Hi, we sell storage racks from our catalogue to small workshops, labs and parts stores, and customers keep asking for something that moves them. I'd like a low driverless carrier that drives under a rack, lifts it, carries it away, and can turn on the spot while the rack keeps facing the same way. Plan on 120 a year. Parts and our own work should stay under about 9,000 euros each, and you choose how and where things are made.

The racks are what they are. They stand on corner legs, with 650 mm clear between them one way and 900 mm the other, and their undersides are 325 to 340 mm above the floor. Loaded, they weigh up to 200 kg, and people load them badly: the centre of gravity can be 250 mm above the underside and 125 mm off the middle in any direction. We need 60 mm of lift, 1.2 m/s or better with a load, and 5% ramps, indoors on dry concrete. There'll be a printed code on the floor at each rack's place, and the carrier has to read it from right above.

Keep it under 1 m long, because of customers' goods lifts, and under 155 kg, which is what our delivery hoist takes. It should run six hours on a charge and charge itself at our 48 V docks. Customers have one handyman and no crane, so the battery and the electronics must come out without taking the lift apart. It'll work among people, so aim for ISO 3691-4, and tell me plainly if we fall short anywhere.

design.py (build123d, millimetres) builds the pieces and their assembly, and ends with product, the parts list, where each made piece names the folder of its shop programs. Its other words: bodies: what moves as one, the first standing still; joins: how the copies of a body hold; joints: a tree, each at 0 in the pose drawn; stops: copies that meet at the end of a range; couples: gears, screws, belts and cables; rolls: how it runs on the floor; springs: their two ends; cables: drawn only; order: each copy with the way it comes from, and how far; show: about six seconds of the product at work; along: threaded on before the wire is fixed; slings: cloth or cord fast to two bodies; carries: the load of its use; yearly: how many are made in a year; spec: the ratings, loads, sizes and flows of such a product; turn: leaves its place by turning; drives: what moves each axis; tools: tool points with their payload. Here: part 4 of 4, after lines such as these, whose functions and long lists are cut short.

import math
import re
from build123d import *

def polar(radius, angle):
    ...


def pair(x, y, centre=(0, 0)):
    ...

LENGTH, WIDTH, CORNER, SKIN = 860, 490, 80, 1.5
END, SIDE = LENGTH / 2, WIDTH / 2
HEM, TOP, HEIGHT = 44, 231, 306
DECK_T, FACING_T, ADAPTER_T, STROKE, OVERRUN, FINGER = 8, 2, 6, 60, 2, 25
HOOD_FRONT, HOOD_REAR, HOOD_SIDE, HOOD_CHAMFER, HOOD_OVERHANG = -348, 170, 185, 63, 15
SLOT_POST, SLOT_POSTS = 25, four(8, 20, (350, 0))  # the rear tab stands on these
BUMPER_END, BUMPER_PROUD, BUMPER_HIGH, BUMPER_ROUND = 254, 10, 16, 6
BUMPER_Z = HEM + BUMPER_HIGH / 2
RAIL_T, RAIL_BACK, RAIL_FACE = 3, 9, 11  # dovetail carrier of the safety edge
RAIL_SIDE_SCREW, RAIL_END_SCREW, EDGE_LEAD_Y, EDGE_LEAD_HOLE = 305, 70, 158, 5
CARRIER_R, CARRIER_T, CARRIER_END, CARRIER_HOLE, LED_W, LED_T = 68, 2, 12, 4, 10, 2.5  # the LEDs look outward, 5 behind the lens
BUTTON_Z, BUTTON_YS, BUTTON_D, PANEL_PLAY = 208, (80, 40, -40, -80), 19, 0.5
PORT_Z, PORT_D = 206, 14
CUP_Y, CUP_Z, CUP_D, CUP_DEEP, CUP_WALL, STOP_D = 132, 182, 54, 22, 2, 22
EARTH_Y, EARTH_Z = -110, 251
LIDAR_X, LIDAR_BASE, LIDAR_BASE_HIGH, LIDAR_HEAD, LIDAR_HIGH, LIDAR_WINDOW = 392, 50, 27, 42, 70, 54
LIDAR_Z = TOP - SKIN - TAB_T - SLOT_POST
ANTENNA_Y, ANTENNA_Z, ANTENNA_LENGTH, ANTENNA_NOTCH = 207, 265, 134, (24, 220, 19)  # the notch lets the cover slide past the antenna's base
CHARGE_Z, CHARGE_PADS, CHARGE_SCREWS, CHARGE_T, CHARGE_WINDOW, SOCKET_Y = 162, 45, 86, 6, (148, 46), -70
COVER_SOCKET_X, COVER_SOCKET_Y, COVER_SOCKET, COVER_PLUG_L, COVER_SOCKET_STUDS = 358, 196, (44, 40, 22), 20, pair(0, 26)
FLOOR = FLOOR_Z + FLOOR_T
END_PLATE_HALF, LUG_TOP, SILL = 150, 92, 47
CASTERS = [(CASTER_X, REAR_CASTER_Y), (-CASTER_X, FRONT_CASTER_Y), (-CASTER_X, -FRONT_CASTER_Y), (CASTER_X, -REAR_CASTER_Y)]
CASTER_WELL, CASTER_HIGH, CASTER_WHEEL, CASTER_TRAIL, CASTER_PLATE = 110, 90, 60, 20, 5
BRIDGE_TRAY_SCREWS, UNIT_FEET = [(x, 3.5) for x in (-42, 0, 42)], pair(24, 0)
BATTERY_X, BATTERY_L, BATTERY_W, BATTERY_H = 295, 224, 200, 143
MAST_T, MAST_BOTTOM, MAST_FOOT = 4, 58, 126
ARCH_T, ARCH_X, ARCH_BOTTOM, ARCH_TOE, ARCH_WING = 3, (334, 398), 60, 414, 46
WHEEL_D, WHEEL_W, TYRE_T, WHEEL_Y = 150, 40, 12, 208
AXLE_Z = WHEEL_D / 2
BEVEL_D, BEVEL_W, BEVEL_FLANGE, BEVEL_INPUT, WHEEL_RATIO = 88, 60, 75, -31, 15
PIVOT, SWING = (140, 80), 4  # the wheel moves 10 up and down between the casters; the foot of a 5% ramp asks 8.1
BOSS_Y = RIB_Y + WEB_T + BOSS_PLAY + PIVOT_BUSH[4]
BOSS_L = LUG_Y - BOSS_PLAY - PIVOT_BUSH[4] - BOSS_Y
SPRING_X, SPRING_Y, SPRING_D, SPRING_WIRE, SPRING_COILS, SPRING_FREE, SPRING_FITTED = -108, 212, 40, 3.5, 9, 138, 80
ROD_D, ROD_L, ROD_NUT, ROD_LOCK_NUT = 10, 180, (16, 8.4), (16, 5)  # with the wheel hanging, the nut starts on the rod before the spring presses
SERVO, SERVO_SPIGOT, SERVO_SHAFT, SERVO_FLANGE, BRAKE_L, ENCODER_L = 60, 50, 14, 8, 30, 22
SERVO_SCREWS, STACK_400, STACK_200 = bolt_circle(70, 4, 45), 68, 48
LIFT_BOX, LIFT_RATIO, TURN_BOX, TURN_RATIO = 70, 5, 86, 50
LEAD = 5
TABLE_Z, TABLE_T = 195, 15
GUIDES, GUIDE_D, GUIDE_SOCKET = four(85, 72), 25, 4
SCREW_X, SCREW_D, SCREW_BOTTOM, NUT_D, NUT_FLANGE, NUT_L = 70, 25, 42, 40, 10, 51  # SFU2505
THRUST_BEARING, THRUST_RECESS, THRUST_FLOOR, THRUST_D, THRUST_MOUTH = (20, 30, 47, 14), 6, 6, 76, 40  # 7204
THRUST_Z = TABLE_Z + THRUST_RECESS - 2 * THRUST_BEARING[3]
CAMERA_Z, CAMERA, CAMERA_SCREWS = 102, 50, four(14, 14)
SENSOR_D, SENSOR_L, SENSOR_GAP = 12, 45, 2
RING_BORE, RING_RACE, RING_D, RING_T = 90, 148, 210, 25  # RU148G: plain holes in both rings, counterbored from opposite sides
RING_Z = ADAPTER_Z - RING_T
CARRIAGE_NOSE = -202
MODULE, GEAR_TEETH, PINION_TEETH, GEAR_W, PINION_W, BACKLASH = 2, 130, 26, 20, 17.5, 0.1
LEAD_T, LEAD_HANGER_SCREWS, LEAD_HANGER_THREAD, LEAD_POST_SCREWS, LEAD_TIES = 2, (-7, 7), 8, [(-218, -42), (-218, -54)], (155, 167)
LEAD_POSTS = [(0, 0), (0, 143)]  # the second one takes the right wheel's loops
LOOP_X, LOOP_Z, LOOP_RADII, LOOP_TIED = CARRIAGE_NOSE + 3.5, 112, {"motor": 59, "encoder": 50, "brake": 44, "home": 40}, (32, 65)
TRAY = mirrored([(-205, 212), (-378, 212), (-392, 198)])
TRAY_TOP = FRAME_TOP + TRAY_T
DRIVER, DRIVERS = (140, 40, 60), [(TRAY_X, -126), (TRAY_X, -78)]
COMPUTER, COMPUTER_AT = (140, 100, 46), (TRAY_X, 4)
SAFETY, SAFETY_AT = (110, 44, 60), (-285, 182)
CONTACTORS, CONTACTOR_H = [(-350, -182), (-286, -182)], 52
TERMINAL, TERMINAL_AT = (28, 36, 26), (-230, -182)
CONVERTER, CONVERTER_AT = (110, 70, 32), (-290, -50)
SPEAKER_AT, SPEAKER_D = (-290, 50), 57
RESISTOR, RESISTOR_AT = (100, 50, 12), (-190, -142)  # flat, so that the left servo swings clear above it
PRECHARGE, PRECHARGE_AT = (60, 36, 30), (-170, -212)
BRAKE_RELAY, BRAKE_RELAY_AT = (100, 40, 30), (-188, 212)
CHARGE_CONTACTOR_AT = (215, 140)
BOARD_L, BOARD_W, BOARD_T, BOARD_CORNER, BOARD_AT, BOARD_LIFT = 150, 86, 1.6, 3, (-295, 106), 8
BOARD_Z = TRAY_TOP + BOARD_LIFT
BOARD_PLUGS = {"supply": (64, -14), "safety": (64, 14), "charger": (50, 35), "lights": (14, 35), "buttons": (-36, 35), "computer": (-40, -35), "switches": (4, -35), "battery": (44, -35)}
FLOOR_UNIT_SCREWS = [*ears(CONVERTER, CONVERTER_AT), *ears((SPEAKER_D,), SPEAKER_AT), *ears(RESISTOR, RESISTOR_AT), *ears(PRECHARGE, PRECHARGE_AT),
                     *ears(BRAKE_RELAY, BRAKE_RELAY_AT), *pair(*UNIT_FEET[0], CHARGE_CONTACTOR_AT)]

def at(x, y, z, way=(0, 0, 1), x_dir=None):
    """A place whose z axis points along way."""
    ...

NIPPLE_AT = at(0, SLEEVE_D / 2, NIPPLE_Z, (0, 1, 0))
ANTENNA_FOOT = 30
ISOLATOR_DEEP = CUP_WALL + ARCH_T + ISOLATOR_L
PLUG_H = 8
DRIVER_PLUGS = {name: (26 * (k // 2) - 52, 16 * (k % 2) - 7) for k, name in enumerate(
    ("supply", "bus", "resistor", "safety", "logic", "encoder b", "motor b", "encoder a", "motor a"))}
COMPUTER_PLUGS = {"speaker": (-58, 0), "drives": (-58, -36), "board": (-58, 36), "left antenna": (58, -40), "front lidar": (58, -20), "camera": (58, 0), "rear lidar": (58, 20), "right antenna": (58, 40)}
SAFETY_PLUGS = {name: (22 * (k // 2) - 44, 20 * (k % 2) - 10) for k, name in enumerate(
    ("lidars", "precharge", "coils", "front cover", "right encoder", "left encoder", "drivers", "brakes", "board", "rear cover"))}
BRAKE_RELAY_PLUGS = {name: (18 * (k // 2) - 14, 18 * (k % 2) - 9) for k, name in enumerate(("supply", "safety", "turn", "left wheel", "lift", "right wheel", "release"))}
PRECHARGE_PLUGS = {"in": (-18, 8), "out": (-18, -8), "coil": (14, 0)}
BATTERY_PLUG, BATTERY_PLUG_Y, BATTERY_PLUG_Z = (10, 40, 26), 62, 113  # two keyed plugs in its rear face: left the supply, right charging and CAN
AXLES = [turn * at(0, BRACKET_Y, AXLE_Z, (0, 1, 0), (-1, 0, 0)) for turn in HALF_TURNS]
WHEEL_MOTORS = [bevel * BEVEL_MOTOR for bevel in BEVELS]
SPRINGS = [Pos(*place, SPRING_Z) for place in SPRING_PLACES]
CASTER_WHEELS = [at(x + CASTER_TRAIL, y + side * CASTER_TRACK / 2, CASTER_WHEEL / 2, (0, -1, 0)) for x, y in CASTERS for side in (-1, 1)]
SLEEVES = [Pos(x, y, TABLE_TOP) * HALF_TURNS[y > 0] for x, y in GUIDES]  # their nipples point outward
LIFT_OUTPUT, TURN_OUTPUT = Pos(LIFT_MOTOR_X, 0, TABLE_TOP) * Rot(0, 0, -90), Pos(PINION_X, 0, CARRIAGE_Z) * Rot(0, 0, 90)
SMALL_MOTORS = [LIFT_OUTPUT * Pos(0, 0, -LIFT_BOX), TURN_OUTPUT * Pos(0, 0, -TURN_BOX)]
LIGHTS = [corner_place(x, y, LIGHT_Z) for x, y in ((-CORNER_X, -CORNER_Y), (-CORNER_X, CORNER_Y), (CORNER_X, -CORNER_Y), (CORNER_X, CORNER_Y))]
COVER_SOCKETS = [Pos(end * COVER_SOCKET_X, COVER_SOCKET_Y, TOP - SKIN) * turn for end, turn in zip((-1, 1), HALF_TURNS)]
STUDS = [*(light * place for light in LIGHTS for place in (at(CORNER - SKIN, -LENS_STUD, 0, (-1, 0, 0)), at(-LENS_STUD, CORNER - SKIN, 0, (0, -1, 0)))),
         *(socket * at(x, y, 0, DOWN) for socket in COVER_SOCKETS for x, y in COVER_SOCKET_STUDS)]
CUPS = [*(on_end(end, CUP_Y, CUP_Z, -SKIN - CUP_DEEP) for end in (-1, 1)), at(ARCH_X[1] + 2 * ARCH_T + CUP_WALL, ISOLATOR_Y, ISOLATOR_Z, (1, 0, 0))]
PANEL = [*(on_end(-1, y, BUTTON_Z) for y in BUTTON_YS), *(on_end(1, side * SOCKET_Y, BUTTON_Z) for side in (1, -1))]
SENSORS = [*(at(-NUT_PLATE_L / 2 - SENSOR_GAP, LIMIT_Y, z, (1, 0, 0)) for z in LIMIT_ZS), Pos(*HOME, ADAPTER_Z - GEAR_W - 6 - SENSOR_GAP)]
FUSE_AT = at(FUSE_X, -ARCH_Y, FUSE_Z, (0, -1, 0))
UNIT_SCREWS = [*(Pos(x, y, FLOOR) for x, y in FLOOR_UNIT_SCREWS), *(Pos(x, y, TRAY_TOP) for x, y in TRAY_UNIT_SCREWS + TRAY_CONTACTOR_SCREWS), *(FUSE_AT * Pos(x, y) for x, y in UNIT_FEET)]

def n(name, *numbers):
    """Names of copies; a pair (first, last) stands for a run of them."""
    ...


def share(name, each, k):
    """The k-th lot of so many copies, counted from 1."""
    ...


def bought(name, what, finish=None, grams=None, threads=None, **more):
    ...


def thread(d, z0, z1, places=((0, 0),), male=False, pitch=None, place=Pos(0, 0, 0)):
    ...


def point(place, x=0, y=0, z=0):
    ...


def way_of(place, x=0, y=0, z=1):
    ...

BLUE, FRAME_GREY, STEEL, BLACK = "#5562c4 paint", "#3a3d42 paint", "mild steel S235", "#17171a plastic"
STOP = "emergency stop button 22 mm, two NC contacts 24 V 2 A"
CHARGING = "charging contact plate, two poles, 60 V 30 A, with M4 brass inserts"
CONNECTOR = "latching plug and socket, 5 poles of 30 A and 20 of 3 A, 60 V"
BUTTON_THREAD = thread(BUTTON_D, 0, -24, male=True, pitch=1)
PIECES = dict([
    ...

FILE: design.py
    bought("Release switch", "key switch 19 mm, 24 V 2 A, spring return", "nickel", 35, thread(BUTTON_D, 0, -22, male=True, pitch=1)),
    bought("Cover socket", CONNECTOR, BLACK, 30), bought("Cover plug", CONNECTOR, BLACK, 25),
    bought("Slot post", "hexagon spacer M4 x 25, male-female", "zinc steel", 7, thread(4, 0, -6, male=True) + thread(4, SLOT_POST, SLOT_POST - 8)),
    bought("Board post", "hexagon spacer M3 x 8, male-female", "brass", 1.5, thread(3, 0, -5, male=True) + thread(3, BOARD_LIFT, 2)),
    bought("Lidar", "2D lidar 270 degrees, 50 x 50 x 70, 24 V 4 W", BLACK, 130),
    bought("Antenna base", "SMA bulkhead antenna mount M10", "nickel", 30, thread(10, 0, -TABLE_T, male=True) + thread(6.35, ANTENNA_FOOT, ANTENNA_FOOT + 7, male=True, pitch=0.7)),
    bought("Antenna", "folding Wi-Fi blade antenna, SMA", "#2e2e30 plastic", 25, thread(6.35, 0, 8, pitch=0.7)),
    bought("Safety edge", "safety edge 10 x 16 with contact strip, 24 V, cut to length", "black rubber", 120, material="rubber EPDM"),
    bought("LED strip", "LED strip light, green, 24 V 1.5 W, self-adhesive", "white plastic", 4),
    bought("Stop switch", STOP, "#d8b428 plastic", 25, thread(STOP_D, 0, -20, male=True, pitch=1)), bought("Stop head", STOP, "#c8242c plastic", 10),
    bought("Isolator", "rotary battery isolator switch 60 V 50 A", "#c8242c plastic", 130, thread(STOP_D, 8, -CUP_WALL - ARCH_T, male=True, pitch=1)),
    bought("Cup nut", "panel nut M22 x 1", "nickel", 6, thread(STOP_D, 0, 4, pitch=1)), bought("Panel nut", "panel nut M19 x 1", "nickel", 4, thread(BUTTON_D, 0, 3, pitch=1)),
    *(bought(f"{colour} button", f"push button 19 mm, 24 V, {colour.lower()} ring", finish, 22, BUTTON_THREAD) for colour, finish in (("Green", "#c4e0d0 plastic"), ("Blue", "#a8b2e4 plastic"), ("Red", "#e4bcc0 plastic"))),
    bought("Charge socket", "three-pole female charging socket 19 mm, 60 V 20 A", "nickel", 25, thread(BUTTON_D, 0, -16, male=True, pitch=1)),
    bought("Infrared port", "infrared remote receiver, panel mount M12 x 1, 5 V", "#c8d4f0 plastic", 3, thread(SENSOR_D, 0, -7, male=True)),
    bought("Charging plate", CHARGING, BLACK, 110, thread(4, 0, -CHARGE_T, pair(CHARGE_SCREWS, 0))), bought("Charging pad", CHARGING, "copper", 28),
])

SIDES = ((1, "left"), (2, "right"))
BODIES = {"frame": ["Floor plate-1"]}
for k, side in SIDES:
    BODIES[f"{side} module"] = [*(f"{name}-{k}" for name in ("Wheel bracket", "Pivot boss", "Spring seat", "Mudguard", "Bearing housing", "Wheel reducer case",
                                                             "Wheel servo stator", "Wheel servo brake", "Wheel servo encoder")),
                                *(c for name, each in (("Pivot bush", 2), ("Mudguard screw", 2), ("Hub bearing outer", 2), ("Drive screw", 4), ("Servo screw", 4)) for c in share(name, each, k))]
    BODIES[f"{side} wheel"] = [*(f"{name}-{k}" for name in ("Axle", "Drive key", "Wheel key", "Wheel hub", "Tyre", "Wheel reducer output", "End washer", "End screw")),
                               *share("Hub bearing inner", 2, k), *share("Bearing spacer", 2, k)]
    BODIES[f"{side} rotor"] = [f"Wheel servo rotor-{k}", f"Wheel reducer input-{k}"]
BODIES.update({f"caster fork {k}": n("Caster fork", k) for k in range(1, 5)})
BODIES.update({f"caster wheel {k}": n("Caster wheel", k) for k in range(1, 9)})
BODIES.update({
    "carriage": ["Carriage-1", "Nut plate-1", "Ball nut-1", "Ring seat-1", "Slewing ring inner-1", "Turn reducer case-1", "Deck servo stator-2", "Deck servo brake-2", "Deck servo encoder-2",
                 "Guard pan-1", "Guard wall-1", "Guard lid-1", "Bellows-1", *n("Guard screw", (1, 4)), "Proximity switch-3", "Switch nut-5", "Lead hanger-1", *n("Lead bracket screw", 1, 2),
                 *n("Nut screw", (1, 6)), *n("Guide shaft", (1, 4)), *n("Guide screw", (1, 8)), *n("Lift buffer", (1, 4)),
                 *n("Turn reducer screw", (1, 8)), *share("Servo screw", 4, 4), *n("Inner ring screw", (1, 12))],
    "deck": ["Deck-1", "Deck facing-1", "Deck adapter-1", "Ring gear-1", "Slewing ring outer-1", "Home flag-1", *n("Dowel", 1, 2), *n("Gear screw", (1, 6)),
             *n("Outer ring screw", (1, 12)), *n("Deck screw", (1, 6))],
    "pinion": ["Pinion-1", "Turn reducer output-1", *n("Pinion screw", (1, 7))],
    "turn rotor": ["Deck servo rotor-2", "Turn reducer input-1"],
    "ball screw": ["Ball screw-1", "Nut spacer-1", "Lock nut-1", "Pulley key-1", "Screw pulley-1", "Shaft washer-1", "Shaft screw-1", *n("Thrust bearing inner", 1, 2)],
    "lift pulley": ["Motor pulley-1", "Lift reducer output-1", "Shaft washer-2", "Shaft screw-2"],
    "lift rotor": ["Deck servo rotor-1", "Lift reducer input-1"]})

JOINS = [
    *([c, "Floor plate-1", "weld"] for c in [*n("Rib", 1, 2), "Cross rib-1", *n("Pivot lug", 1, 2), *n("End plate", 1, 2), *n("Side plate", (1, 4)), *n("Caster bridge", (1, 4)), "Battery cradle-1"]),
    *([rib, plate, "weld"] for rib, bridge in zip(n("Rib", 1, 2), n("Caster bridge", 3, 2)) for plate in (bridge, "Cross rib-1", "End plate-2")),
    *([f"{name}-{k}", f"Wheel bracket-{k}", "weld"] for k, _ in SIDES for name in ("Pivot boss", "Spring seat")),
    *([f"{a}-1", f"{b}-1", "weld"] for a, b in (("Front top", "Front wall"), ("Nose lid", "Nose wall"), ("Cover tab", "Nose lid"), ("Rear top", "Rear wall"), ("Guard wall", "Guard pan"), ("Guard lid", "Guard wall"))),
    *([f"{side} {a}-1", f"{side} {b}-1", "weld"] for side in ("Left", "Right") for a, b in (("hood wall", "cover"), ("hood lid", "hood wall"), ("hood lid", "cover"))),
    *([c, "Front wall-1", "weld"] for c in ["Switch cup-1", *n("Weld stud", (1, 4))]), *([c, "Rear wall-1", "weld"] for c in ["Switch cup-2", *n("Weld stud", (5, 8))]),
    *([c, "Front top-1", "weld"] for c in n("Weld stud", 9, 10)), *([c, "Rear top-1", "weld"] for c in n("Weld stud", 11, 12)),
    *([bush, f"Pivot boss-{k}", "press"] for k, _ in SIDES for bush in share("Pivot bush", 2, k)),
    *([bush, f"Guide sleeve-{k}", "press"] for k in range(1, 5) for bush in share("Guide bush", 2, k)),
    *([dowel, "Ring gear-1", "press"] for dowel in n("Dowel", 1, 2)),
    *([ring, f"Axle-{k}", "press"] for k, _ in SIDES for ring in share("Hub bearing inner", 2, k)),
    *([f"Tyre-{k}", f"Wheel hub-{k}", "overmould"] for k, _ in SIDES),
    *([f"LED strip-{k}", f"Light carrier-{k}", "glue"] for k in range(1, 5)), *([pad, "Floor plate-1", "glue"] for pad in n("Stop pad", (1, 4))),
    *([pad, "Battery strap-1", "glue"] for pad in n("Stop pad", 5, 6)), ["Lead grommet-1", "Front wall-1", "press"], ["Lead grommet-2", "Rear wall-1", "press"],
    *([label, "Front wall-1", "glue"] for label in n("Label plate", 1, 2)), ["Strap pad-1", "Lidar arch-1", "glue"],
    ["Deck facing-1", "Deck-1", "glue"], ["Bellows-1", "Guard wall-1", "glue"], ["Bellows-1", "Bellows magnet-1", "glue"], *(["Bellows magnet-1", f"{side} hood lid-1", "magnet"] for side in ("Left", "Right")),
    *([f"Safety edge-{k}", f"Bumper rail-{k}", "snap"] for k in (1, 2))]


def hinge(name, on, place, **more):
    return {"name": name, "type": "hinge", "on": on, "moves": name, "at": point(place), "axis": way_of(place), **more}


JOINTS = [
    *({**hinge(f"{side} module", "frame", at(PIVOT[0], y, PIVOT[1], (0, 1, 0)), range=[-SWING, SWING]), "name": f"{side} suspension"}
      for y, side in ((-BOSS_Y - BOSS_L / 2, "left"), (BOSS_Y + BOSS_L / 2, "right"))),
    *(hinge(f"{side} wheel", f"{side} module", at(0, y, AXLE_Z, (0, -1, 0))) for y, side in ((-WHEEL_Y, "left"), (WHEEL_Y, "right"))),
    *(hinge(f"{side} rotor", f"{side} module", WHEEL_MOTORS[k - 1]) for k, side in SIDES),
    {"name": "lift", "type": "slide", "on": "frame", "moves": "carriage", "at": [*GUIDES[0], TABLE_Z], "axis": [0, 0, 1], "range": [-OVERRUN, STROKE + OVERRUN]},
    {**hinge("deck", "carriage", Pos(0, 0, RING_Z + RING_T / 2)), "name": "turn"},
    hinge("pinion", "carriage", TURN_OUTPUT), hinge("turn rotor", "carriage", SMALL_MOTORS[1]),
    hinge("ball screw", "frame", Pos(SCREW_X, 0, THRUST_Z + THRUST_BEARING[3])), hinge("lift pulley", "frame", LIFT_OUTPUT), hinge("lift rotor", "frame", SMALL_MOTORS[0]),
    *(hinge(f"caster fork {k}", "frame", Pos(x, y, CASTER_HIGH - 10)) for k, (x, y) in enumerate(CASTERS, 1)),
    *(hinge(f"caster wheel {k}", f"caster fork {(k + 1) // 2}", place) for k, place in enumerate(CASTER_WHEELS, 1))]

COUPLES = [
    *({"follows": f"{side} rotor", "drive": f"{side} wheel", "ratio": sign * WHEEL_RATIO, "between": [f"Wheel reducer input-{k}", f"Wheel reducer output-{k}"], "unit": True} for (k, side), sign in zip(SIDES, (1, -1))),
    {"follows": "ball screw", "drive": "lift", "ratio": -360 / LEAD, "between": ["Ball screw-1", "Ball nut-1"], "unit": True},
    {"follows": "lift pulley", "drive": "ball screw", "between": ["Motor pulley-1", "Screw pulley-1"], "belt": "Belt-1"},
    {"follows": "lift rotor", "drive": "lift pulley", "ratio": LIFT_RATIO, "between": ["Lift reducer input-1", "Lift reducer output-1"], "unit": True},
    {"follows": "pinion", "drive": "turn", "ratio": -GEAR_TEETH / PINION_TEETH, "between": ["Pinion-1", "Ring gear-1"]},
    {"follows": "turn rotor", "drive": "pinion", "ratio": TURN_RATIO, "between": ["Turn reducer input-1", "Turn reducer output-1"], "unit": True}]

# ---- Order of assembly
ABOVE, BELOW, FRONT, REAR, LEFT, RIGHT = [0, 0, 1], [0, 0, -1], [-1, 0, 0], [1, 0, 0], [0, -1, 0], [0, 1, 0]


def put(copies, way=None, travel=300, **more):
    copies = [copies] if isinstance(copies, str) else copies
    return {"put": copies, **({"from": way, "travel": travel} if way else {}), **more}


def each(copies, way, travel=300):
    return [put(c, way, travel) for c in copies]


def group(name, *steps):
    return {"group": name, "steps": list(steps)}


def back(way):
    return [-v for v in way]

def servo(name, k):
    return [f"{name} servo {part}-{k}" for part in ("stator", "rotor", "brake", "encoder")]


def reducer(name, k=1):
    return [f"{name} reducer {part}-{k}" for part in ("case", "output", "input")]


def bearing(name, k):
    return [f"{name} bearing inner-{k}", f"{name} bearing outer-{k}"]


def wheel_module(k, side):
    out, inward, tail, key = way_of(AXLES[k - 1]), back(way_of(AXLES[k - 1])), back(way_of(WHEEL_MOTORS[k - 1])), way_of(AXLES[k - 1], 1, 0, 0)
    return [
        group(f"{side} gearmotor", put(reducer("Wheel", k)), put(servo("Wheel", k), tail, 60), put(share("Servo screw", 4, k), tail, 140)),
        group(f"{side} hub bearing", put(f"Bearing housing-{k}"), put(bearing("Hub", 2 * k - 1), inward, 40), put(f"Axle-{k}", inward, 80), put(f"Bearing spacer-{2 * k - 1}", out, 60),
              put(bearing("Hub", 2 * k), out, 60), put(f"Bearing spacer-{2 * k}", out, 60), put([f"Drive key-{k}", f"Wheel key-{k}"], key, 60)),
        group(f"{side} tyred wheel", put(f"Wheel hub-{k}"), put(f"Tyre-{k}", in_place="poured")),
        group(f"{side} drive", put(f"Wheel bracket-{k}"), put(f"Pivot boss-{k}", inward, 60), put(f"Spring seat-{k}", BELOW, 30),
              put(f"Pivot bush-{2 * k - 1}", inward, 30), put(f"Pivot bush-{2 * k}", out, 30),
              put(f"@{side} hub bearing", out, 100), put(f"@{side} gearmotor", inward, 80), put(share("Drive screw", 4, k), out, 80),
              put(f"@{side} tyred wheel", out, 70), put(f"End washer-{k}", out, 20), put(f"End screw-{k}", out, 40),
              put(f"Mudguard-{k}", ABOVE, 120), put(share("Mudguard screw", 2, k), ABOVE, 30)),
        put(f"Spring rod-{k}", ABOVE, 30), put(f"Jam nut-{k}", ABOVE, ROD_L),
        put(f"@{side} drive", ABOVE, 220), put(f"Pivot pin-{k}", out, 150), put(f"Pin keeper-{k}", out, 30), put([f"End screw-{10 + k}", f"Keeper screw-{k}"], out, 40),
        *each([f"Wheel spring-{k}", f"Spring cap-{k}", f"Spring nut-{k}", f"Jam nut-{2 + k}"], ABOVE, ROD_L)]


def caster(k):
    return [put([f"Caster plate-{k}", f"Caster fork-{k}", *share("Caster wheel", 2, k)], BELOW, 100), put(share("Caster screw", 4, k), BELOW, 110)]


def corner_light(k):
    inward = way_of(LIGHTS[k - 1], -math.sqrt(0.5), -math.sqrt(0.5), 0)
    return [group(f"lamp {k}", put(f"Light carrier-{k}"), put(f"LED strip-{k}", back(inward), 30)), put(f"Corner lens-{k}", inward, 60), put(f"@lamp {k}", inward, 60),
            *(put(f"Lens nut-{i}", way_of(STUDS[i - 1]), 20) for i in (2 * k - 1, 2 * k))]


def studs(*numbers):
    return [put(f"Weld stud-{i}", way_of(STUDS[i - 1]), 20) for i in numbers]


def cover_socket(k):
    return [put([f"Cover socket-{k}", f"Cover plug-{k}"], BELOW, 30), put(share("Lens nut", 2, 4 + k), BELOW, 30)]


def bumper(k, way):
    ways = [way, way, *((LEFT, RIGHT) if k == 1 else (RIGHT, LEFT))]
    return [put(f"Bumper rail-{k}", way, 200), *(put(screw, out, 30) for screw, out in zip(share("Rail screw", 4, k), ways)),
            *(put(nut, back(out), 20) for nut, out in zip(share("Rail nut", 4, k), ways)), put(f"Lead grommet-{k}", back(way), 20), put(f"Safety edge-{k}", way, 200)]


def half_cover(side):
    return group(f"{side.lower()} half", put(f"{side} cover-1"), put(f"{side} hood wall-1", ABOVE, 20), put(f"{side} hood lid-1", ABOVE, 60))


# Covers and battery go on sideways and endwise, so they come off with deck, lift and lidars in place. An end cover is drawn out
# by a hand's width, its one plug is pulled, and it comes away; the nose stays on the middle cover.
FLOOR_SCREWS, TRAY_UNITS_END = len(FLOOR_UNIT_SCREWS), len(UNIT_SCREWS) - len(UNIT_FEET)
ORDER = [
    put("Floor plate-1"), put(n("Rib", 1, 2), ABOVE, 80), put(["Cross rib-1", *n("Pivot lug", 1, 2)], ABOVE, 80), put(n("End plate", 1, 2), ABOVE, 80), put(n("Side plate", (1, 4)), ABOVE, 80),
    put("Battery cradle-1", ABOVE, 200), put(n("Caster bridge", (1, 4)), ABOVE, 200),
    put(n("Stop pad", (1, 4)), ABOVE, 200), put(n("Buffer", (1, 4)), ABOVE, 200),
    put(["Converter-1", "Speaker-1", "Braking resistor-1", "Precharge relay-1", "Brake relay-1", "Contactor-3"], ABOVE), put(n("Unit screw", (1, FLOOR_SCREWS)), ABOVE),
    *(step for k, side in SIDES for step in wheel_module(k, side)), *(step for k in range(1, 5) for step in caster(k)),
    put(n("Post", (1, 4)), ABOVE, 200), put(n("End washer", (7, 10)), BELOW, 50), put(n("End screw", (7, 10)), BELOW, 60),

    group("lift gearmotor", put(reducer("Lift")), put(servo("Deck", 1), BELOW, 60), put(share("Servo screw", 4, 3), BELOW, 120), put("Motor plate-1", ABOVE, 50), put(n("Lift reducer screw", (1, 4)), ABOVE, 60)),
    group("thrust bearing", put("Thrust housing-1"), put(bearing("Thrust", 1), ABOVE, 50), put(bearing("Thrust", 2), ABOVE, 50)),
    group("camera", put("Floor camera-1"), put("Camera hanger-1", ABOVE, 30), put(n("Camera screw", (1, 4)), ABOVE, 70)),
    group("cage", put(["Ball screw-1", "Ball nut-1"]), put("Nut plate-1", ABOVE, 200), put(n("Nut screw", (1, 6)), BELOW, 40), put(n("Guide shaft", (1, 4)), ABOVE, 200),
          put(n("Guide screw", (1, 4)), BELOW, 50), put(n("Lift buffer", (1, 4)), ABOVE, 200)),
    *(group(f"sleeve {k}", put(f"Guide sleeve-{k}"), put(f"Guide bush-{2 * k - 1}", BELOW, 40), put(f"Guide bush-{2 * k}", ABOVE, 40),
            put(f"Grease nipple-{k}", way_of(SLEEVES[k - 1] * NIPPLE_AT), 30)) for k in range(1, 5)),
    # The endless belt is laid round the two loose pulleys; with the motor plate slack, the three are pushed on the shafts together.
    group("belt drive", put(["Screw pulley-1", "Motor pulley-1"]), put("Belt-1", in_place="wound")),
    group("lift unit", put("Lift table-1"), put("@camera", BELOW, 100), put("Switch bracket-1", BELOW, 160), put(n("Bracket screw", (1, 4)), BELOW, 170),
          put(n("Proximity switch", 1, 2), FRONT, 60), put(n("Switch nut", 1, 2), FRONT, 60), put(n("Switch nut", 3, 4), REAR, 30),
          *each([f"@sleeve {k}" for k in range(1, 5)], ABOVE, 120), put(n("Sleeve screw", (1, 16)), ABOVE, 50),
          put("@thrust bearing", BELOW, 90), put(n("Thrust screw", (1, 6)), BELOW, 90), put(n("Loom ring", (1, 4)), BELOW, 170), put(n("Loom screw", (1, 4)), BELOW, 170),
          put(n("Antenna base", 1, 2), ABOVE, 30), put("@cage", BELOW, 220), put("Nut spacer-1", ABOVE, 60), put("Lock nut-1", ABOVE, 60), put("Pulley key-1", REAR, 150),
          put("@lift gearmotor", REAR, 90), put(n("Motor plate screw", (1, 4)), ABOVE, 60), put("@belt drive", ABOVE, 50),
          put(n("Shaft washer", 1, 2), ABOVE, 20), put(n("Shaft screw", 1, 2), ABOVE, 30), put("Belt guard-1", ABOVE, 40), put(n("Belt guard screw", 1, 2), ABOVE, 40)),
    put("@lift unit", ABOVE, 220), put(n("End washer", (3, 6)), ABOVE, 50), put(n("End screw", (3, 6)), ABOVE, 70),

    group("turning head", put("Carriage-1"), put(reducer("Turn"), BELOW, 60), put(n("Turn reducer screw", (1, 8)), BELOW, 120), put(servo("Deck", 2), BELOW, 60), put(share("Servo screw", 4, 4), BELOW, 120),
          put("Pinion-1", ABOVE, 50), put(n("Pinion screw", (1, 7)), ABOVE, 40), put("Proximity switch-3", BELOW, 220), put("Switch nut-5", BELOW, 200),
          put("Lead hanger-1", FRONT, 30), put(n("Lead bracket screw", 1, 2), FRONT, 30)),
    put("@turning head", ABOVE, 220), put(n("Guide screw", (5, 8)), ABOVE, 60),
    group("gear guard", put("Guard pan-1"), put("Guard wall-1", ABOVE, 20), put("Guard lid-1", ABOVE, 20), put("Bellows-1", ABOVE, 40), put("Bellows magnet-1", BELOW, 20)),
    put("@gear guard", ABOVE, 60), put(n("Guard screw", (1, 4)), ABOVE, 60),
    put("Belly cover-1", BELOW, 60), put(n("Guard screw", (5, 10)), BELOW, 60),
    group("turntable", put("Ring gear-1"), put(n("Dowel", 1, 2), ABOVE, 30), put("Deck adapter-1", ABOVE, 30), put(n("Gear screw", (1, 6)), ABOVE, 40), put("Home flag-1", BELOW, 30),
          put(["Slewing ring inner-1", "Slewing ring outer-1"], BELOW, 50), put(n("Outer ring screw", (1, 12)), BELOW, 40)),
    put("Ring seat-1", ABOVE, 50), put("@turntable", ABOVE, 50), put(n("Inner ring screw", (1, 12)), ABOVE, 60),

    group("controls", put("Electrical tray-1"), put([*n("Servo driver", 1, 2), "Computer-1", "Safety controller-1", "Terminal block-1", *n("Contactor", 1, 2), *n("Lead post", 1, 2)], ABOVE, 100),
          put([*n("Unit screw", (FLOOR_SCREWS + 1, TRAY_UNITS_END)), *n("Lead bracket screw", (3, 6))], ABOVE, 100),
          put(n("Board post", (1, 4)), ABOVE, 100), put("IO board-1", ABOVE, 100), put(n("Board screw", (1, 4)), ABOVE, 100)),
    put("@controls", FRONT), put(n("Tray screw", (1, 4)), ABOVE),
    put("Battery-1", REAR), group("strap", put("Battery strap-1"), put(n("Stop pad", 5, 6), FRONT, 80)), put("@strap", path=[[0, 0, LUG_TOP - MAST_BOTTOM + 2], [60, 0, 0]]), put(share("Mast screw", 4, 2), REAR, 30),
    put("Lidar mast-1", ABOVE), put(share("Mast screw", 4, 1), FRONT, 30),
    group("arch", put("Lidar arch-1"), put("Strap pad-1", BELOW, 160), put("Main fuse-1", LEFT, 80), put(n("Unit screw", (TRAY_UNITS_END + 1, len(UNIT_SCREWS))), LEFT, 80),
          put("Isolator-1", FRONT, 100), put("Switch cup-3", REAR, 40), put("Cup nut-3", REAR, 60),
          put(n("Slot post", (1, 4)), ABOVE, 40), put("Slot cover-1", ABOVE, 20), put(n("Slot cover screw", (1, 4)), ABOVE, 30)),
    put("@arch", ABOVE), put(n("Arch screw", 1, 2), LEFT, 150), put(n("Arch screw", 3, 4), RIGHT, 150),
    put(n("Lidar", 1, 2), ABOVE, 120), put(n("Lidar screw", (1, 8)), ABOVE, 100),

    group("front cover", put("Front wall-1"), put("Front top-1", ABOVE, 20), put("Switch cup-1", REAR, 150), *studs(1, 2, 3, 4, 9, 10),
          *corner_light(1), *corner_light(2), *cover_socket(1), put(["Stop switch-1", "Stop head-1"], FRONT, 80), put("Cup nut-1", REAR, 120),
          put([*n("Green button", 1, 2), "Blue button-1", "Red button-1", "Infrared port-1", *n("Label plate", 1, 2)], FRONT, 50), put([*n("Panel nut", (1, 4)), "Switch nut-6"], REAR, 150),
          *bumper(1, FRONT)),
    group("nose", put("Nose wall-1"), put("Nose lid-1", ABOVE, 20), put("Cover tab-1", REAR, 60), put("Earth screw-1", FRONT, 100), put("Earth nut-1", REAR, 60)),
    group("rear cover", put("Rear wall-1"), put("Rear top-1", ABOVE, 20), put("Switch cup-2", FRONT, 150), *studs(5, 6, 7, 8, 11, 12), *corner_light(3), *corner_light(4), *cover_socket(2),
          put(["Stop switch-2", "Stop head-2"], REAR, 80), put(["Charge socket-1", "Release switch-1"], REAR, 80), put(["Cup nut-2", *n("Panel nut", 5, 6)], FRONT, 150),
          put(["Charging plate-1", *n("Charging pad", 1, 2)], FRONT, 200), put(n("Charging plate screw", 1, 2), REAR, 30), *bumper(2, REAR)),
    half_cover("Left"), half_cover("Right"),
    put("@front cover", FRONT), put("@rear cover", REAR), put("@nose", ABOVE, 80), put("@left half", LEFT), put("@right half", RIGHT), put(n("Tab screw", (1, 4)), ABOVE, 30),
    put(n("Cover screw", 1, 2), FRONT, 30), put(n("Cover screw", 3, 4), REAR, 30), put(n("Cover screw", (5, 10)), LEFT, 30), put(n("Cover screw", (11, 16)), RIGHT, 30),
    *(step for k, way in ((1, LEFT), (2, RIGHT)) for step in (put(f"Skirt-{k}", way, 30), put(share("Skirt screw", 4, k), way, 30))),
    put(n("Antenna", 1, 2), ABOVE, 60),
    group("faced deck", put("Deck-1"), put("Deck facing-1", ABOVE, 20)), put("@faced deck", ABOVE, 20), put(n("Deck screw", (1, 6)), ABOVE, 30)]

# ---- Harness
# Rails
#   48 V battery, 25 Ah, 40 A fuse: battery - fuse - isolator - terminal block, on 6 mm2.
#   48 V drives, 35 A peak: terminal block - contactor 2 - contactor 1 - both dual drivers, on 6 mm2. Contactor 2 closes first, and the precharge
#     relay bridges contactor 1 through 22 ohm (2.4 A) for a second. The braking resistor on driver 1 serves both: 1400 W at 56 V, 385 J a stop.
#   24 V, 10 A, ahead of the contactors: terminal block's 10 A fuse - converter. It feeds the drivers' logic and encoders (0.8 A), the brake relay (1.6 A)
#     and the I/O board, which feeds the computer (1 A), the safety controller with lidars and coils (1.6 A), the switches and the lights (0.3 A).
#     5 V and 3.3 V, 0.1 A, are made on the board.
#   48 V charging, 15 A, each way fused at 20 A in the battery: plate - charge contactor - battery, dead until the board
#     closes the contactor; or socket - battery.
#   Cables are tied to the loom rings, the servos, the lead posts and hanger, and the tray; the ties are left off
# Who drives or reads what
#   Right and left wheel servo: driver 1, channels a and b. Lift and turn servo: driver 2, a and b. Each has a screened cable for its phases
#     (wheels 4 x 1 mm2, 30 A for a second; lift and turn 4 x 0.5 mm2), one for its encoder, and one from the brake relay to its brake.
#   A wheel's leads cross from rocker to frame in free arches of 7 diameters' radius or more, 35 longer than their span at either buffer.
#   Each wheel encoder's lead ends in a passive Y plug, the left one's on driver 1 and the right one's on the safety controller, and goes on to the other unit.
#   Both stop buttons, both safety edges, the lidars' field outputs and the contactors' mirror contacts: safety controller, on two channels.
#   Lidars, floor camera, antennas, loudspeaker, and the CAN bus of drivers and board: computer.
#   Four buttons, infrared port, three proximity switches, four lights, charge contactor and the battery's CAN: I/O board.
#   All leads of an end cover meet in its socket; those of its plug hang in loops, and have 50 to spare with the cover drawn out by 100.
# Stops (IEC 60204-1). The safety controller has a cable to each driver's quick-stop and STO inputs, and switches the brake relay.
#   Lidar field: the motors brake at 1.5 m/s2 forward and 1 in reverse, into the battery. From 1.5 m/s that takes 0.75 m and 1 s, or 1.13 m and 1.5 s;
#     on ramps the speed is 0.5 m/s and the rates are halved. The safety controller watches the ramp, and then the standstill, on both wheel encoders.
#     If a wheel is 0.15 m/s over the ramp, or still turns after 1.1 s (1.6 in reverse), STO, brakes and both contactors drop, whatever the driver does.
#     The fields reach 1.4 m ahead and 1.9 m behind, for that stop and the response times. Lidars as small as this product's carry no safety rating.
#   Stop button or edge: the same watched ramp, and at rest STO, brakes and both contactors drop too. A contactor that sticks bars the restart.
#   Held over, the release key feeds the wheels' brakes alone from the 24 V rail, whatever the stop circuit says, and the robot can be pushed.
def plug(plugs, name, centre, z, dx=0, dy=0):
    return centre[0] + plugs[name][0] + dx, centre[1] + plugs[name][1] + dy, z


def driver(k, name, dx=0, dy=0):
    return plug(DRIVER_PLUGS, name, DRIVERS[k - 1], TRAY_TOP + DRIVER[2] + PLUG_H, dx, dy)


def computer(name):
    return plug(COMPUTER_PLUGS, name, COMPUTER_AT, TRAY_TOP + COMPUTER[2] + PLUG_H)


def safety(name, dx=0):
    return plug(SAFETY_PLUGS, name, SAFETY_AT, TRAY_TOP + SAFETY[2] + PLUG_H, dx)


def brake_relay(name):
    return plug(BRAKE_RELAY_PLUGS, name, BRAKE_RELAY_AT, FLOOR + BRAKE_RELAY[2] + PLUG_H)


def precharge(name):
    return plug(PRECHARGE_PLUGS, name, PRECHARGE_AT, FLOOR + PRECHARGE[2] + PLUG_H)


def board(name, dx=0):
    return plug(BOARD_PLUGS, name, BOARD_AT, BOARD_Z + BOARD_T, dx)


def battery(side, dz):
    """On the outer side of its left (-1) or right (1) plug."""
    return BATTERY_X + (BATTERY_L + BATTERY_PLUG[0]) / 2, side * (BATTERY_PLUG_Y + BATTERY_PLUG[1] / 2), BATTERY_PLUG_Z + dz


def contactor(k, dx, dy=0, dz=PLUG_H):
    """Its studs stand at dx = -10 and 10, its coil's lead at dy = 12."""
    x, y, z = (*CONTACTORS[k - 1], TRAY_TOP) if k < 3 else (*CHARGE_CONTACTOR_AT, FLOOR)
    return x + dx, y + dy, z + CONTACTOR_H + dz


def terminal(pole, dx, dy):
    return TERMINAL_AT[0] + 4 * dx, TERMINAL_AT[1] + 9 * pole + 4 * dy, TRAY_TOP + TERMINAL[2] + PLUG_H


def converter(side, up=18):
    return CONVERTER_AT[0] + CONVERTER[0] / 2 + 6, CONVERTER_AT[1] + 24 * side, FLOOR + up


def cover_socket_lead(k, column, row):
    return point(COVER_SOCKETS[k - 1], 8 * column + 8, 13 * row, -COVER_SOCKET[2])


def cover_plug_lead(k, column, row=0):
    return point(COVER_SOCKETS[k - 1], -COVER_SOCKET[0] / 2 - COVER_PLUG_L, 13 * column, 5 * row - 12)


SERVO_PLUGS = {"motor": (11, 7, 2, 20), "brake": (0, 3.5, -22, -8), "encoder": (-11, 7, -BRAKE_L - 15, -BRAKE_L - 1)}  # across, half width; from and to, along from the stator's end


def wheel_lead(k, name):
    """Leaves its plug upward, and is tied at the servo's upper edge."""
    (across, half, z0, z1), up = SERVO_PLUGS[name], (-1, 1)[k - 1]
    (x, y, z), (_, _, edge) = (point(WHEEL_MOTORS[k - 1], SERVO / 2 + 6, side, (z0 + z1) / 2 - STACK_400) for side in (across + up * half, up * SERVO / 2))
    return Vector(x, y, z), Vector(x, y, edge + 2)


def deck_lead(k, name, inset=0):
    """Leaves its plug upward."""
    across, _, _, z = SERVO_PLUGS[name]
    return point(SMALL_MOTORS[k - 1], SERVO / 2 + 8 - inset, across - inset, z - STACK_200)


def light_lead(k, straight):
    return [point(LIGHTS[k - 1], *polar(CARRIER_R - run, 45)) for run in (0, straight)]


def lidar(end, y):
    return end * (LIDAR_X - LIDAR_BASE / 2), y, LIDAR_Z + 14


def corners(start, moves, end):
    """The corners of a cable's way. Each move names the coordinates that change; a letter alone takes the end's."""
    way = [Vector(*p) for p in (start if isinstance(start[0], (list, tuple)) else [start])]
    for move in moves.split():
        given = dict(re.findall(r"([xyz])(-?\d*)", move))
        way.append(Vector(*(was if axis not in given else float(given[axis] or last) for axis, was, last in zip("xyz", way[-1], end))))
    return way


def laid(d, start, moves, end, body="frame"):
    """Straights and bends of 3.2 diameters."""
    way = corners(start, moves, end)
    legs = [(b - a).normalized() for a, b in zip(way, way[1:])]
    points = [(body, way[0], legs[0])]
    for corner, before, after in zip(way[1:], legs, legs[1:]):
        cut = 3.2 * d * math.tan(math.radians(before.get_angle(after)) / 2)
        points += [(body, corner - before * cut, before), (body, corner + after * cut, after)]
    points.append((body, way[-1], legs[-1]))
    points = [p for p, following in zip(points, [*points[1:], None]) if not following or (p[1] - following[1]).length > 0.5]
    return [[on, [round(v, 2) for v in p], [round(v, 3) for v in leg]] for on, p, leg in points]


def cable(d, finish, *way):
    return {"d": d, "finish": finish, "through": laid(d, *way)}


def looped(d, finish, name, start, over, moves, end):
    """From the carriage: over to the hanger, down round the rolling loop, up the post, and on."""
    moving, fixed = ((LOOP_X, side * LOOP_RADII[name], LOOP_Z) for side in (1, -1))
    return {"d": d, "finish": finish, "through": laid(d, start, over, moving, "carriage") + laid(d, fixed, moves, end)}


def arched(d, finish, k, name, landing, moves, end):
    """From a wheel's servo: up to its tie, in a free round arch to a plug or a post's tie at landing, and on."""
    (start, tie), up = wheel_lead(k, name), Vector(0, 0, 1)
    corner = Vector(*landing) + up * d
    chord = (corner - tie).normalized()
    down = chord * 2 * chord.dot(up) - up
    return {"d": d, "finish": finish, "through": laid(d, tuple(start), "z", tuple(tie), f"{SIDES[k - 1][1]} module") + laid(d, [tuple(corner - down * d), tuple(corner)], moves, end)}


def post(k, y, out):
    """On a lead post's front face, at its lower ties."""
    return CARRIAGE_NOSE - LEAD_T - out, LEAD_POSTS[k - 1][1] - y, LEAD_TIES[0]


PLUS, MINUS, MOTOR, ENCODER, SIGNAL, SAFE, DATA = (f"{colour} rubber" for colour in ("red", "black", "orange", "green", "grey", "yellow", "blue"))
PAD_STUD = END - SKIN - CHARGE_T - 3.5
CABLES = [
    # Supply
    cable(5, PLUS, battery(-1, 5), "y-162 xz y", point(FUSE_AT, 10, 0, 24 + PLUG_H)),
    cable(5, PLUS, point(FUSE_AT, -10, 0, 24 + PLUG_H), "y-171 x332z138 yz x", point(CUPS[2], -12, -10, -ISOLATOR_DEEP)),
    cable(5, PLUS, point(CUPS[2], 8, 12, -ISOLATOR_DEEP), "x-140 x-172z188 xyz148 z", terminal(1, 1, 1)),
    cable(5, MINUS, battery(-1, -5), "y-106 x382y-144z130 x296z174 x-60 x-130z190 x-175 xyz155 z", terminal(-1, 1, -1)),
    cable(5, PLUS, terminal(1, -1, -1), "z181 xy z", contactor(2, 10)),
    cable(5, PLUS, contactor(2, -10), "z181 x z", contactor(1, 10)),
    cable(5, PLUS, contactor(1, -10, 2.5), "z189 xy z", driver(1, "supply", -4, -4)),
    cable(5, PLUS, contactor(1, -10, -2.5), "z194 xy z", driver(2, "supply", -4, -4)),
    cable(5, MINUS, terminal(-1, -1, -1), "z153 xyz195 z", driver(1, "supply", 4, 4)),
    cable(5, MINUS, terminal(-1, -1, 1), "z191 xy z", driver(2, "supply", 4, 4)),
    cable(3, PLUS, contactor(1, 10, -4.5, 4), "y xz99 z", precharge("in")),
    cable(3, PLUS, contactor(1, -10, -4.5, 4), "y xz92 z", precharge("out")),
    cable(5, MINUS, (RESISTOR_AT[0] - 10, RESISTOR_AT[1] - RESISTOR[1] / 2, FLOOR + 6), "y-186 z111 x-224y-173z150 xyz202 z", driver(1, "resistor")),
    cable(5, MINUS, terminal(1, 1, -1), "z170 x-195y-130 yz x", converter(-1)),
    cable(5, MINUS, converter(1, 21), "x-213 y47 x-179y66z86 z139 x-223 xyz135 z", board("supply")),
    cable(4, MINUS, converter(1, 7), "x-215 y35 x-198y102z101 y188 xyz94 z", brake_relay("supply")),
    cable(4, MINUS, converter(1, 14), "x-217 x-198y-101z110 x-276z186 xy z", driver(2, "logic", 3)),
    cable(4, MINUS, driver(2, "logic", -3), "z185 x-304y-111 xy z", driver(1, "logic")),
    # Servos
    arched(8, MOTOR, 1, "motor", driver(1, "motor b"), "z", driver(1, "motor b")),
    arched(6, ENCODER, 1, "encoder", driver(1, "encoder b", 3, -4), "z", driver(1, "encoder b", 3, -4)),
    arched(4, SIGNAL, 1, "brake", post(1, 36, 5), "z114 y132 xy z", brake_relay("left wheel")),
    arched(8, MOTOR, 2, "motor", post(2, 65, 7), "z125 x-222y14 z208 xy z", driver(1, "motor a")),
    arched(6, ENCODER, 2, "encoder", safety("right encoder", 3), "z", safety("right encoder", 3)),
    arched(4, SIGNAL, 2, "brake", post(2, 39, 6), "z144 y150 xy z", brake_relay("right wheel")),
    cable(6.5, MOTOR, deck_lead(1, "motor"), "z125 x78y-108z189 x-195 xyz197 z", driver(2, "motor a")),
    cable(6, ENCODER, deck_lead(1, "encoder"), "z92 x88y-108z175 x-177 x-240yz203 xz184 z", driver(2, "encoder a")),
    cable(4, SIGNAL, deck_lead(1, "brake"), "z90 x110y-30z121 y117z175 x-54 x-62y173z150 xy z", brake_relay("lift")),
    looped(6.5, MOTOR, "motor", deck_lead(2, "motor", 3), "z162 y37z197 xyz190 z", "z194 xy z", driver(2, "motor b")),
    looped(6, ENCODER, "encoder", deck_lead(2, "encoder"), "z159 x-170yz187 x z", "z190 xyz193 z", driver(2, "encoder b")),
    looped(4, SIGNAL, "brake", deck_lead(2, "brake"), "z153 x-174yz180 x z", "z194 y15z171 xy z", brake_relay("turn")),
    # Stop circuit
    cable(5, ENCODER, driver(1, "encoder b", 3, 3), "z201 x-299y135 xy z", safety("left encoder")),
    cable(5, ENCODER, safety("right encoder", -3), "z201 x-278y146 xy z", driver(1, "encoder a")),
    cable(4, SAFE, safety("drivers", -3), "z196 xy99 y z", driver(1, "safety")),
    cable(4, SAFE, safety("drivers", 3), "z186 xy z", driver(2, "safety")),
    cable(4, SAFE, safety("brakes"), "z192 y218 z175 xyz89 z", brake_relay("safety")),
    cable(4, SAFE, safety("coils", -3), "z200 y-136 xyz167 z", contactor(1, 0, 12, 0)),
    cable(4, SAFE, safety("coils", 3), "z191 xy157z219 y z", contactor(2, 0, 12, 0)),
    cable(3, SAFE, safety("precharge"), "z189 y-6 x-267y-145z200 xyz154 z", precharge("coil")),
    cable(3, SAFE, lidar(-1, 12), "x y z", safety("lidars", -3)),
    cable(3, SAFE, lidar(1, 8), "x294 x172y106z190 x-230 xy z", safety("lidars", 3)),
    # Control
    cable(4, SIGNAL, board("computer"), "z172 xy z", computer("board")),
    cable(4, SIGNAL, board("safety"), "z147 xy153z186 y z", safety("board")),
    cable(4, DATA, computer("drives"), "z186 xy z", driver(2, "bus", 0, 3)),
    cable(4, DATA, driver(2, "bus", -3, -3), "z197 xy z", driver(1, "bus")),
    cable(4, DATA, lidar(-1, -16), "x z", computer("front lidar")),
    cable(4, DATA, lidar(1, -8), "x261 x135y107z179 x-181 xy z", computer("rear lidar")),
    cable(4, DATA, (0, 0, CAMERA_Z + CAMERA + 12), "z213 x-168y-43 xyz167 z", computer("camera")),
    cable(3, SIGNAL, (SPEAKER_AT[0] - 16, SPEAKER_AT[1], FLOOR + 21), "x-394 z169 xy z", computer("speaker")),
    cable(3, MINUS, (0, -ANTENNA_Y, TABLE_Z), "z183 x-39y-145 x-163y x z", computer("left antenna")),
    cable(3, MINUS, (0, ANTENNA_Y, TABLE_Z), "z184 x-40y143 x-114 xy z", computer("right antenna")),
    cable(3, SIGNAL, point(SENSORS[0], z=-SENSOR_L), "x-158 x-209yz143 x z", board("switches", -8)),
    cable(3, SIGNAL, point(SENSORS[1], z=-SENSOR_L), "x-178 x-197y64z134 xy z", board("switches")),
    looped(3, SIGNAL, "home", point(SENSORS[2], z=-SENSOR_L), "z200 x-192y39 xyz178 z", "z183 x-250y49z160 xyz121 z", board("switches", 8)),
    cable(3, SIGNAL, contactor(3, 0, 12, 0), "z104 x131yz179 x z", board("charger")),
    cable(3, DATA, battery(1, 9), "y118 x284z179 x-140 x-202y106 xyz123 z", board("battery")),
    cable(3, ENCODER, (HOOD_FRONT + 10, EARTH_Y, EARTH_Z), "x-320 xyz153 z", (TRAY[2][0] + 6, -60, TRAY_TOP)),
    # Front cover
    cable(4, SAFE, point(CUPS[0], z=-32), "x y z", cover_socket_lead(1, -1, 1)),
    cable(3, SAFE, (-END - RAIL_T, -EDGE_LEAD_Y, BUMPER_Z), "x-421 x-425z94 y77 xyz201 z", cover_socket_lead(1, 1, -1)),
    cable(3, SIGNAL, point(PANEL[0], z=-32), "x-389 xyz195 z", cover_socket_lead(1, 0, 1)),
    cable(3, SIGNAL, point(PANEL[1], z=-32), "x-392 xy62z196 y z", cover_socket_lead(1, 1, 1)),
    cable(3, SIGNAL, point(PANEL[2], z=-32), "x-387 y-30z225 x-419 y133 xyz192 z", cover_socket_lead(1, 0, 0)),
    cable(3, SIGNAL, point(PANEL[3], z=-32), "x-387 y-65z220 x-419y-24 y130 xyz193 z", cover_socket_lead(1, 1, 0)),
    cable(2, SIGNAL, (6.5 - END, 0, PORT_Z + SENSOR_D / 2), "z220 y155 xyz198 z", cover_socket_lead(1, -1, 0)),
    cable(3, SIGNAL, light_lead(1, 7), "x-425y-120 y94 xyz201 z", cover_socket_lead(1, 0, -1)),
    cable(3, SIGNAL, light_lead(2, 7), "xyz162 z", cover_socket_lead(1, -1, -1)),
    cable(5, SAFE, cover_plug_lead(1, -1), "x-236 z183 xyz192 z", safety("front cover")),
    cable(5, SIGNAL, cover_plug_lead(1, 0), "x-234 y211z176 xy z", board("buttons")),
    cable(3, SIGNAL, cover_plug_lead(1, 1), "x-219 y214z202 xyz161 z", board("lights", -5)),
    # Rear cover
    cable(4, SAFE, point(CUPS[1], z=-32), "x y z", cover_socket_lead(2, -1, -1)),
    cable(3, SAFE, (END + RAIL_T, EDGE_LEAD_Y, BUMPER_Z), "x426 xyz141 z", cover_socket_lead(2, 0, 1)),
    cable(5, PLUS, (PAD_STUD, CHARGE_PADS + 4, CHARGE_Z), "y96 x403y126z149 xyz198 z", cover_socket_lead(2, 1, -1)),
    cable(5, MINUS, (PAD_STUD, 4 - CHARGE_PADS, CHARGE_Z), "y4 y130z139 xyz194 z", cover_socket_lead(2, 1, 0)),
    cable(6, MINUS, point(PANEL[4], z=-16), "x390 x396y-36 x411y-27z191 y99z146 xyz194 z", cover_socket_lead(2, 0, -1)),
    cable(3, SAFE, point(PANEL[5], z=-28), "x393 xyz194 z", cover_socket_lead(2, -1, 0)),
    cable(3, SIGNAL, light_lead(3, 7), "x409y-170z134 y133 xyz201 z", cover_socket_lead(2, 1, 1)),
    cable(3, SIGNAL, light_lead(4, 6), "xyz142 z", cover_socket_lead(2, -1, 1)),
    cable(5, PLUS, cover_plug_lead(2, 0, -1), "x299 z112 x255 z160 xy z", contactor(3, -10)),
    cable(5, PLUS, contactor(3, 10), "z123 x383 xy113z y", battery(1, 2)),
    cable(7, MINUS, cover_plug_lead(2, 1, -1), "x292 y187z189 xy109z y", battery(1, -7)),
    cable(5, SAFE, cover_plug_lead(2, -1, 1), "x285 z114 x236 z179 x156y141z190 x-61 x-111y191z202 x-206 xyz184 z", safety("rear cover")),
    cable(3, SAFE, cover_plug_lead(2, 1, 1), "x276 z112 x240 z170 x172y146z174 x-54 x-75y160z191 xy z", brake_relay("release")),
    cable(3, SIGNAL, cover_plug_lead(2, 0, 1), "x248 z116 x228 z167 x159y117z183 x-59 x-151z195 x-237 xyz132 z", board("lights", 5)),
]

PAYLOAD = 200
product = {
    "name": "Latent lifting and rotating AGV",
    "yearly": 120,
    "pieces": PIECES,
    "bodies": BODIES,
    "joins": JOINS,
    "joints": JOINTS,
    "couples": COUPLES,
    "stops": [{"joint": "lift", "at": STROKE + OVERRUN, "between": ["Lift buffer-1", "Guide sleeve-1"]}, {"joint": "lift", "at": -OVERRUN, "between": ["Nut plate-1", "Stop pad-1"]},
              *({"joint": f"{side} suspension", "at": angle, "between": [f"{name}-{k}", buffer]} for k, side in SIDES
                for angle, name, buffer in zip((-SWING, SWING), ("Spring seat", "Wheel bracket"), share("Buffer", 2, k)))],
    "springs": [{"copy": f"Wheel spring-{k}", "from": [f"{side} module", point(SPRINGS[k - 1])], "to": ["frame", point(SPRINGS[k - 1], z=SPRING_FITTED)]} for k, side in SIDES],
    "slings": [["Bellows-1", "carriage", "frame"]],
    # Wheels: 1.27 N m x 15 x 0.92. Turn: 0.64 N m x 50 x 5 x 0.85, the peak held to what the gearbox bears.
    # Lift: 0.64 N m x 5 x 2 x 0.82 on a lead of 5 gives 6500 N; the driver's current limit holds it to that, for the sake of table and nut plate.
    "drives": [*({"joint": f"{side} wheel", "by": [f"Wheel servo stator-{k}", f"Wheel servo rotor-{k}"], "rated": 17.5, "peak": 52, "speed": 1150, "brake": True} for k, side in SIDES),
               {"joint": "lift", "by": ["Deck servo stator-1", "Deck servo rotor-1"], "rated": 6500, "peak": 6500, "speed": 20, "brake": True},
               {"joint": "turn", "by": ["Deck servo stator-2", "Deck servo rotor-2"], "rated": 135, "peak": 220, "speed": 60, "brake": True}],
    "tools": [{"on": "Deck facing-1", "at": [0, 0, HEIGHT], "payload_kg": PAYLOAD}],
    "rolls": {"along": FRONT, "wheels": [*([f"{side} wheel", f"Tyre-{k}"] for k, side in SIDES), *([f"caster wheel {k}", f"Caster wheel-{k}"] for k in range(1, 9))]},
    "carries": [{"on": ["Deck facing-1"], "newtons": round(PAYLOAD * 9.81)}],
    "order": ORDER,
    "cables": CABLES,
    "show": [{"light": True, "move": {"roll": 500}, "seconds": 1}, {"move": {"lift": STROKE}, "seconds": 3}, {"move": {"turn": 180, "roll": 1500}, "seconds": 3}],
    "spec": {"size": [LENGTH + 2 * BUMPER_PROUD, WIDTH + 2 * BUMPER_PROUD, HEIGHT], "grams": 140000, "volts": 48, "run_hours": 6},
}
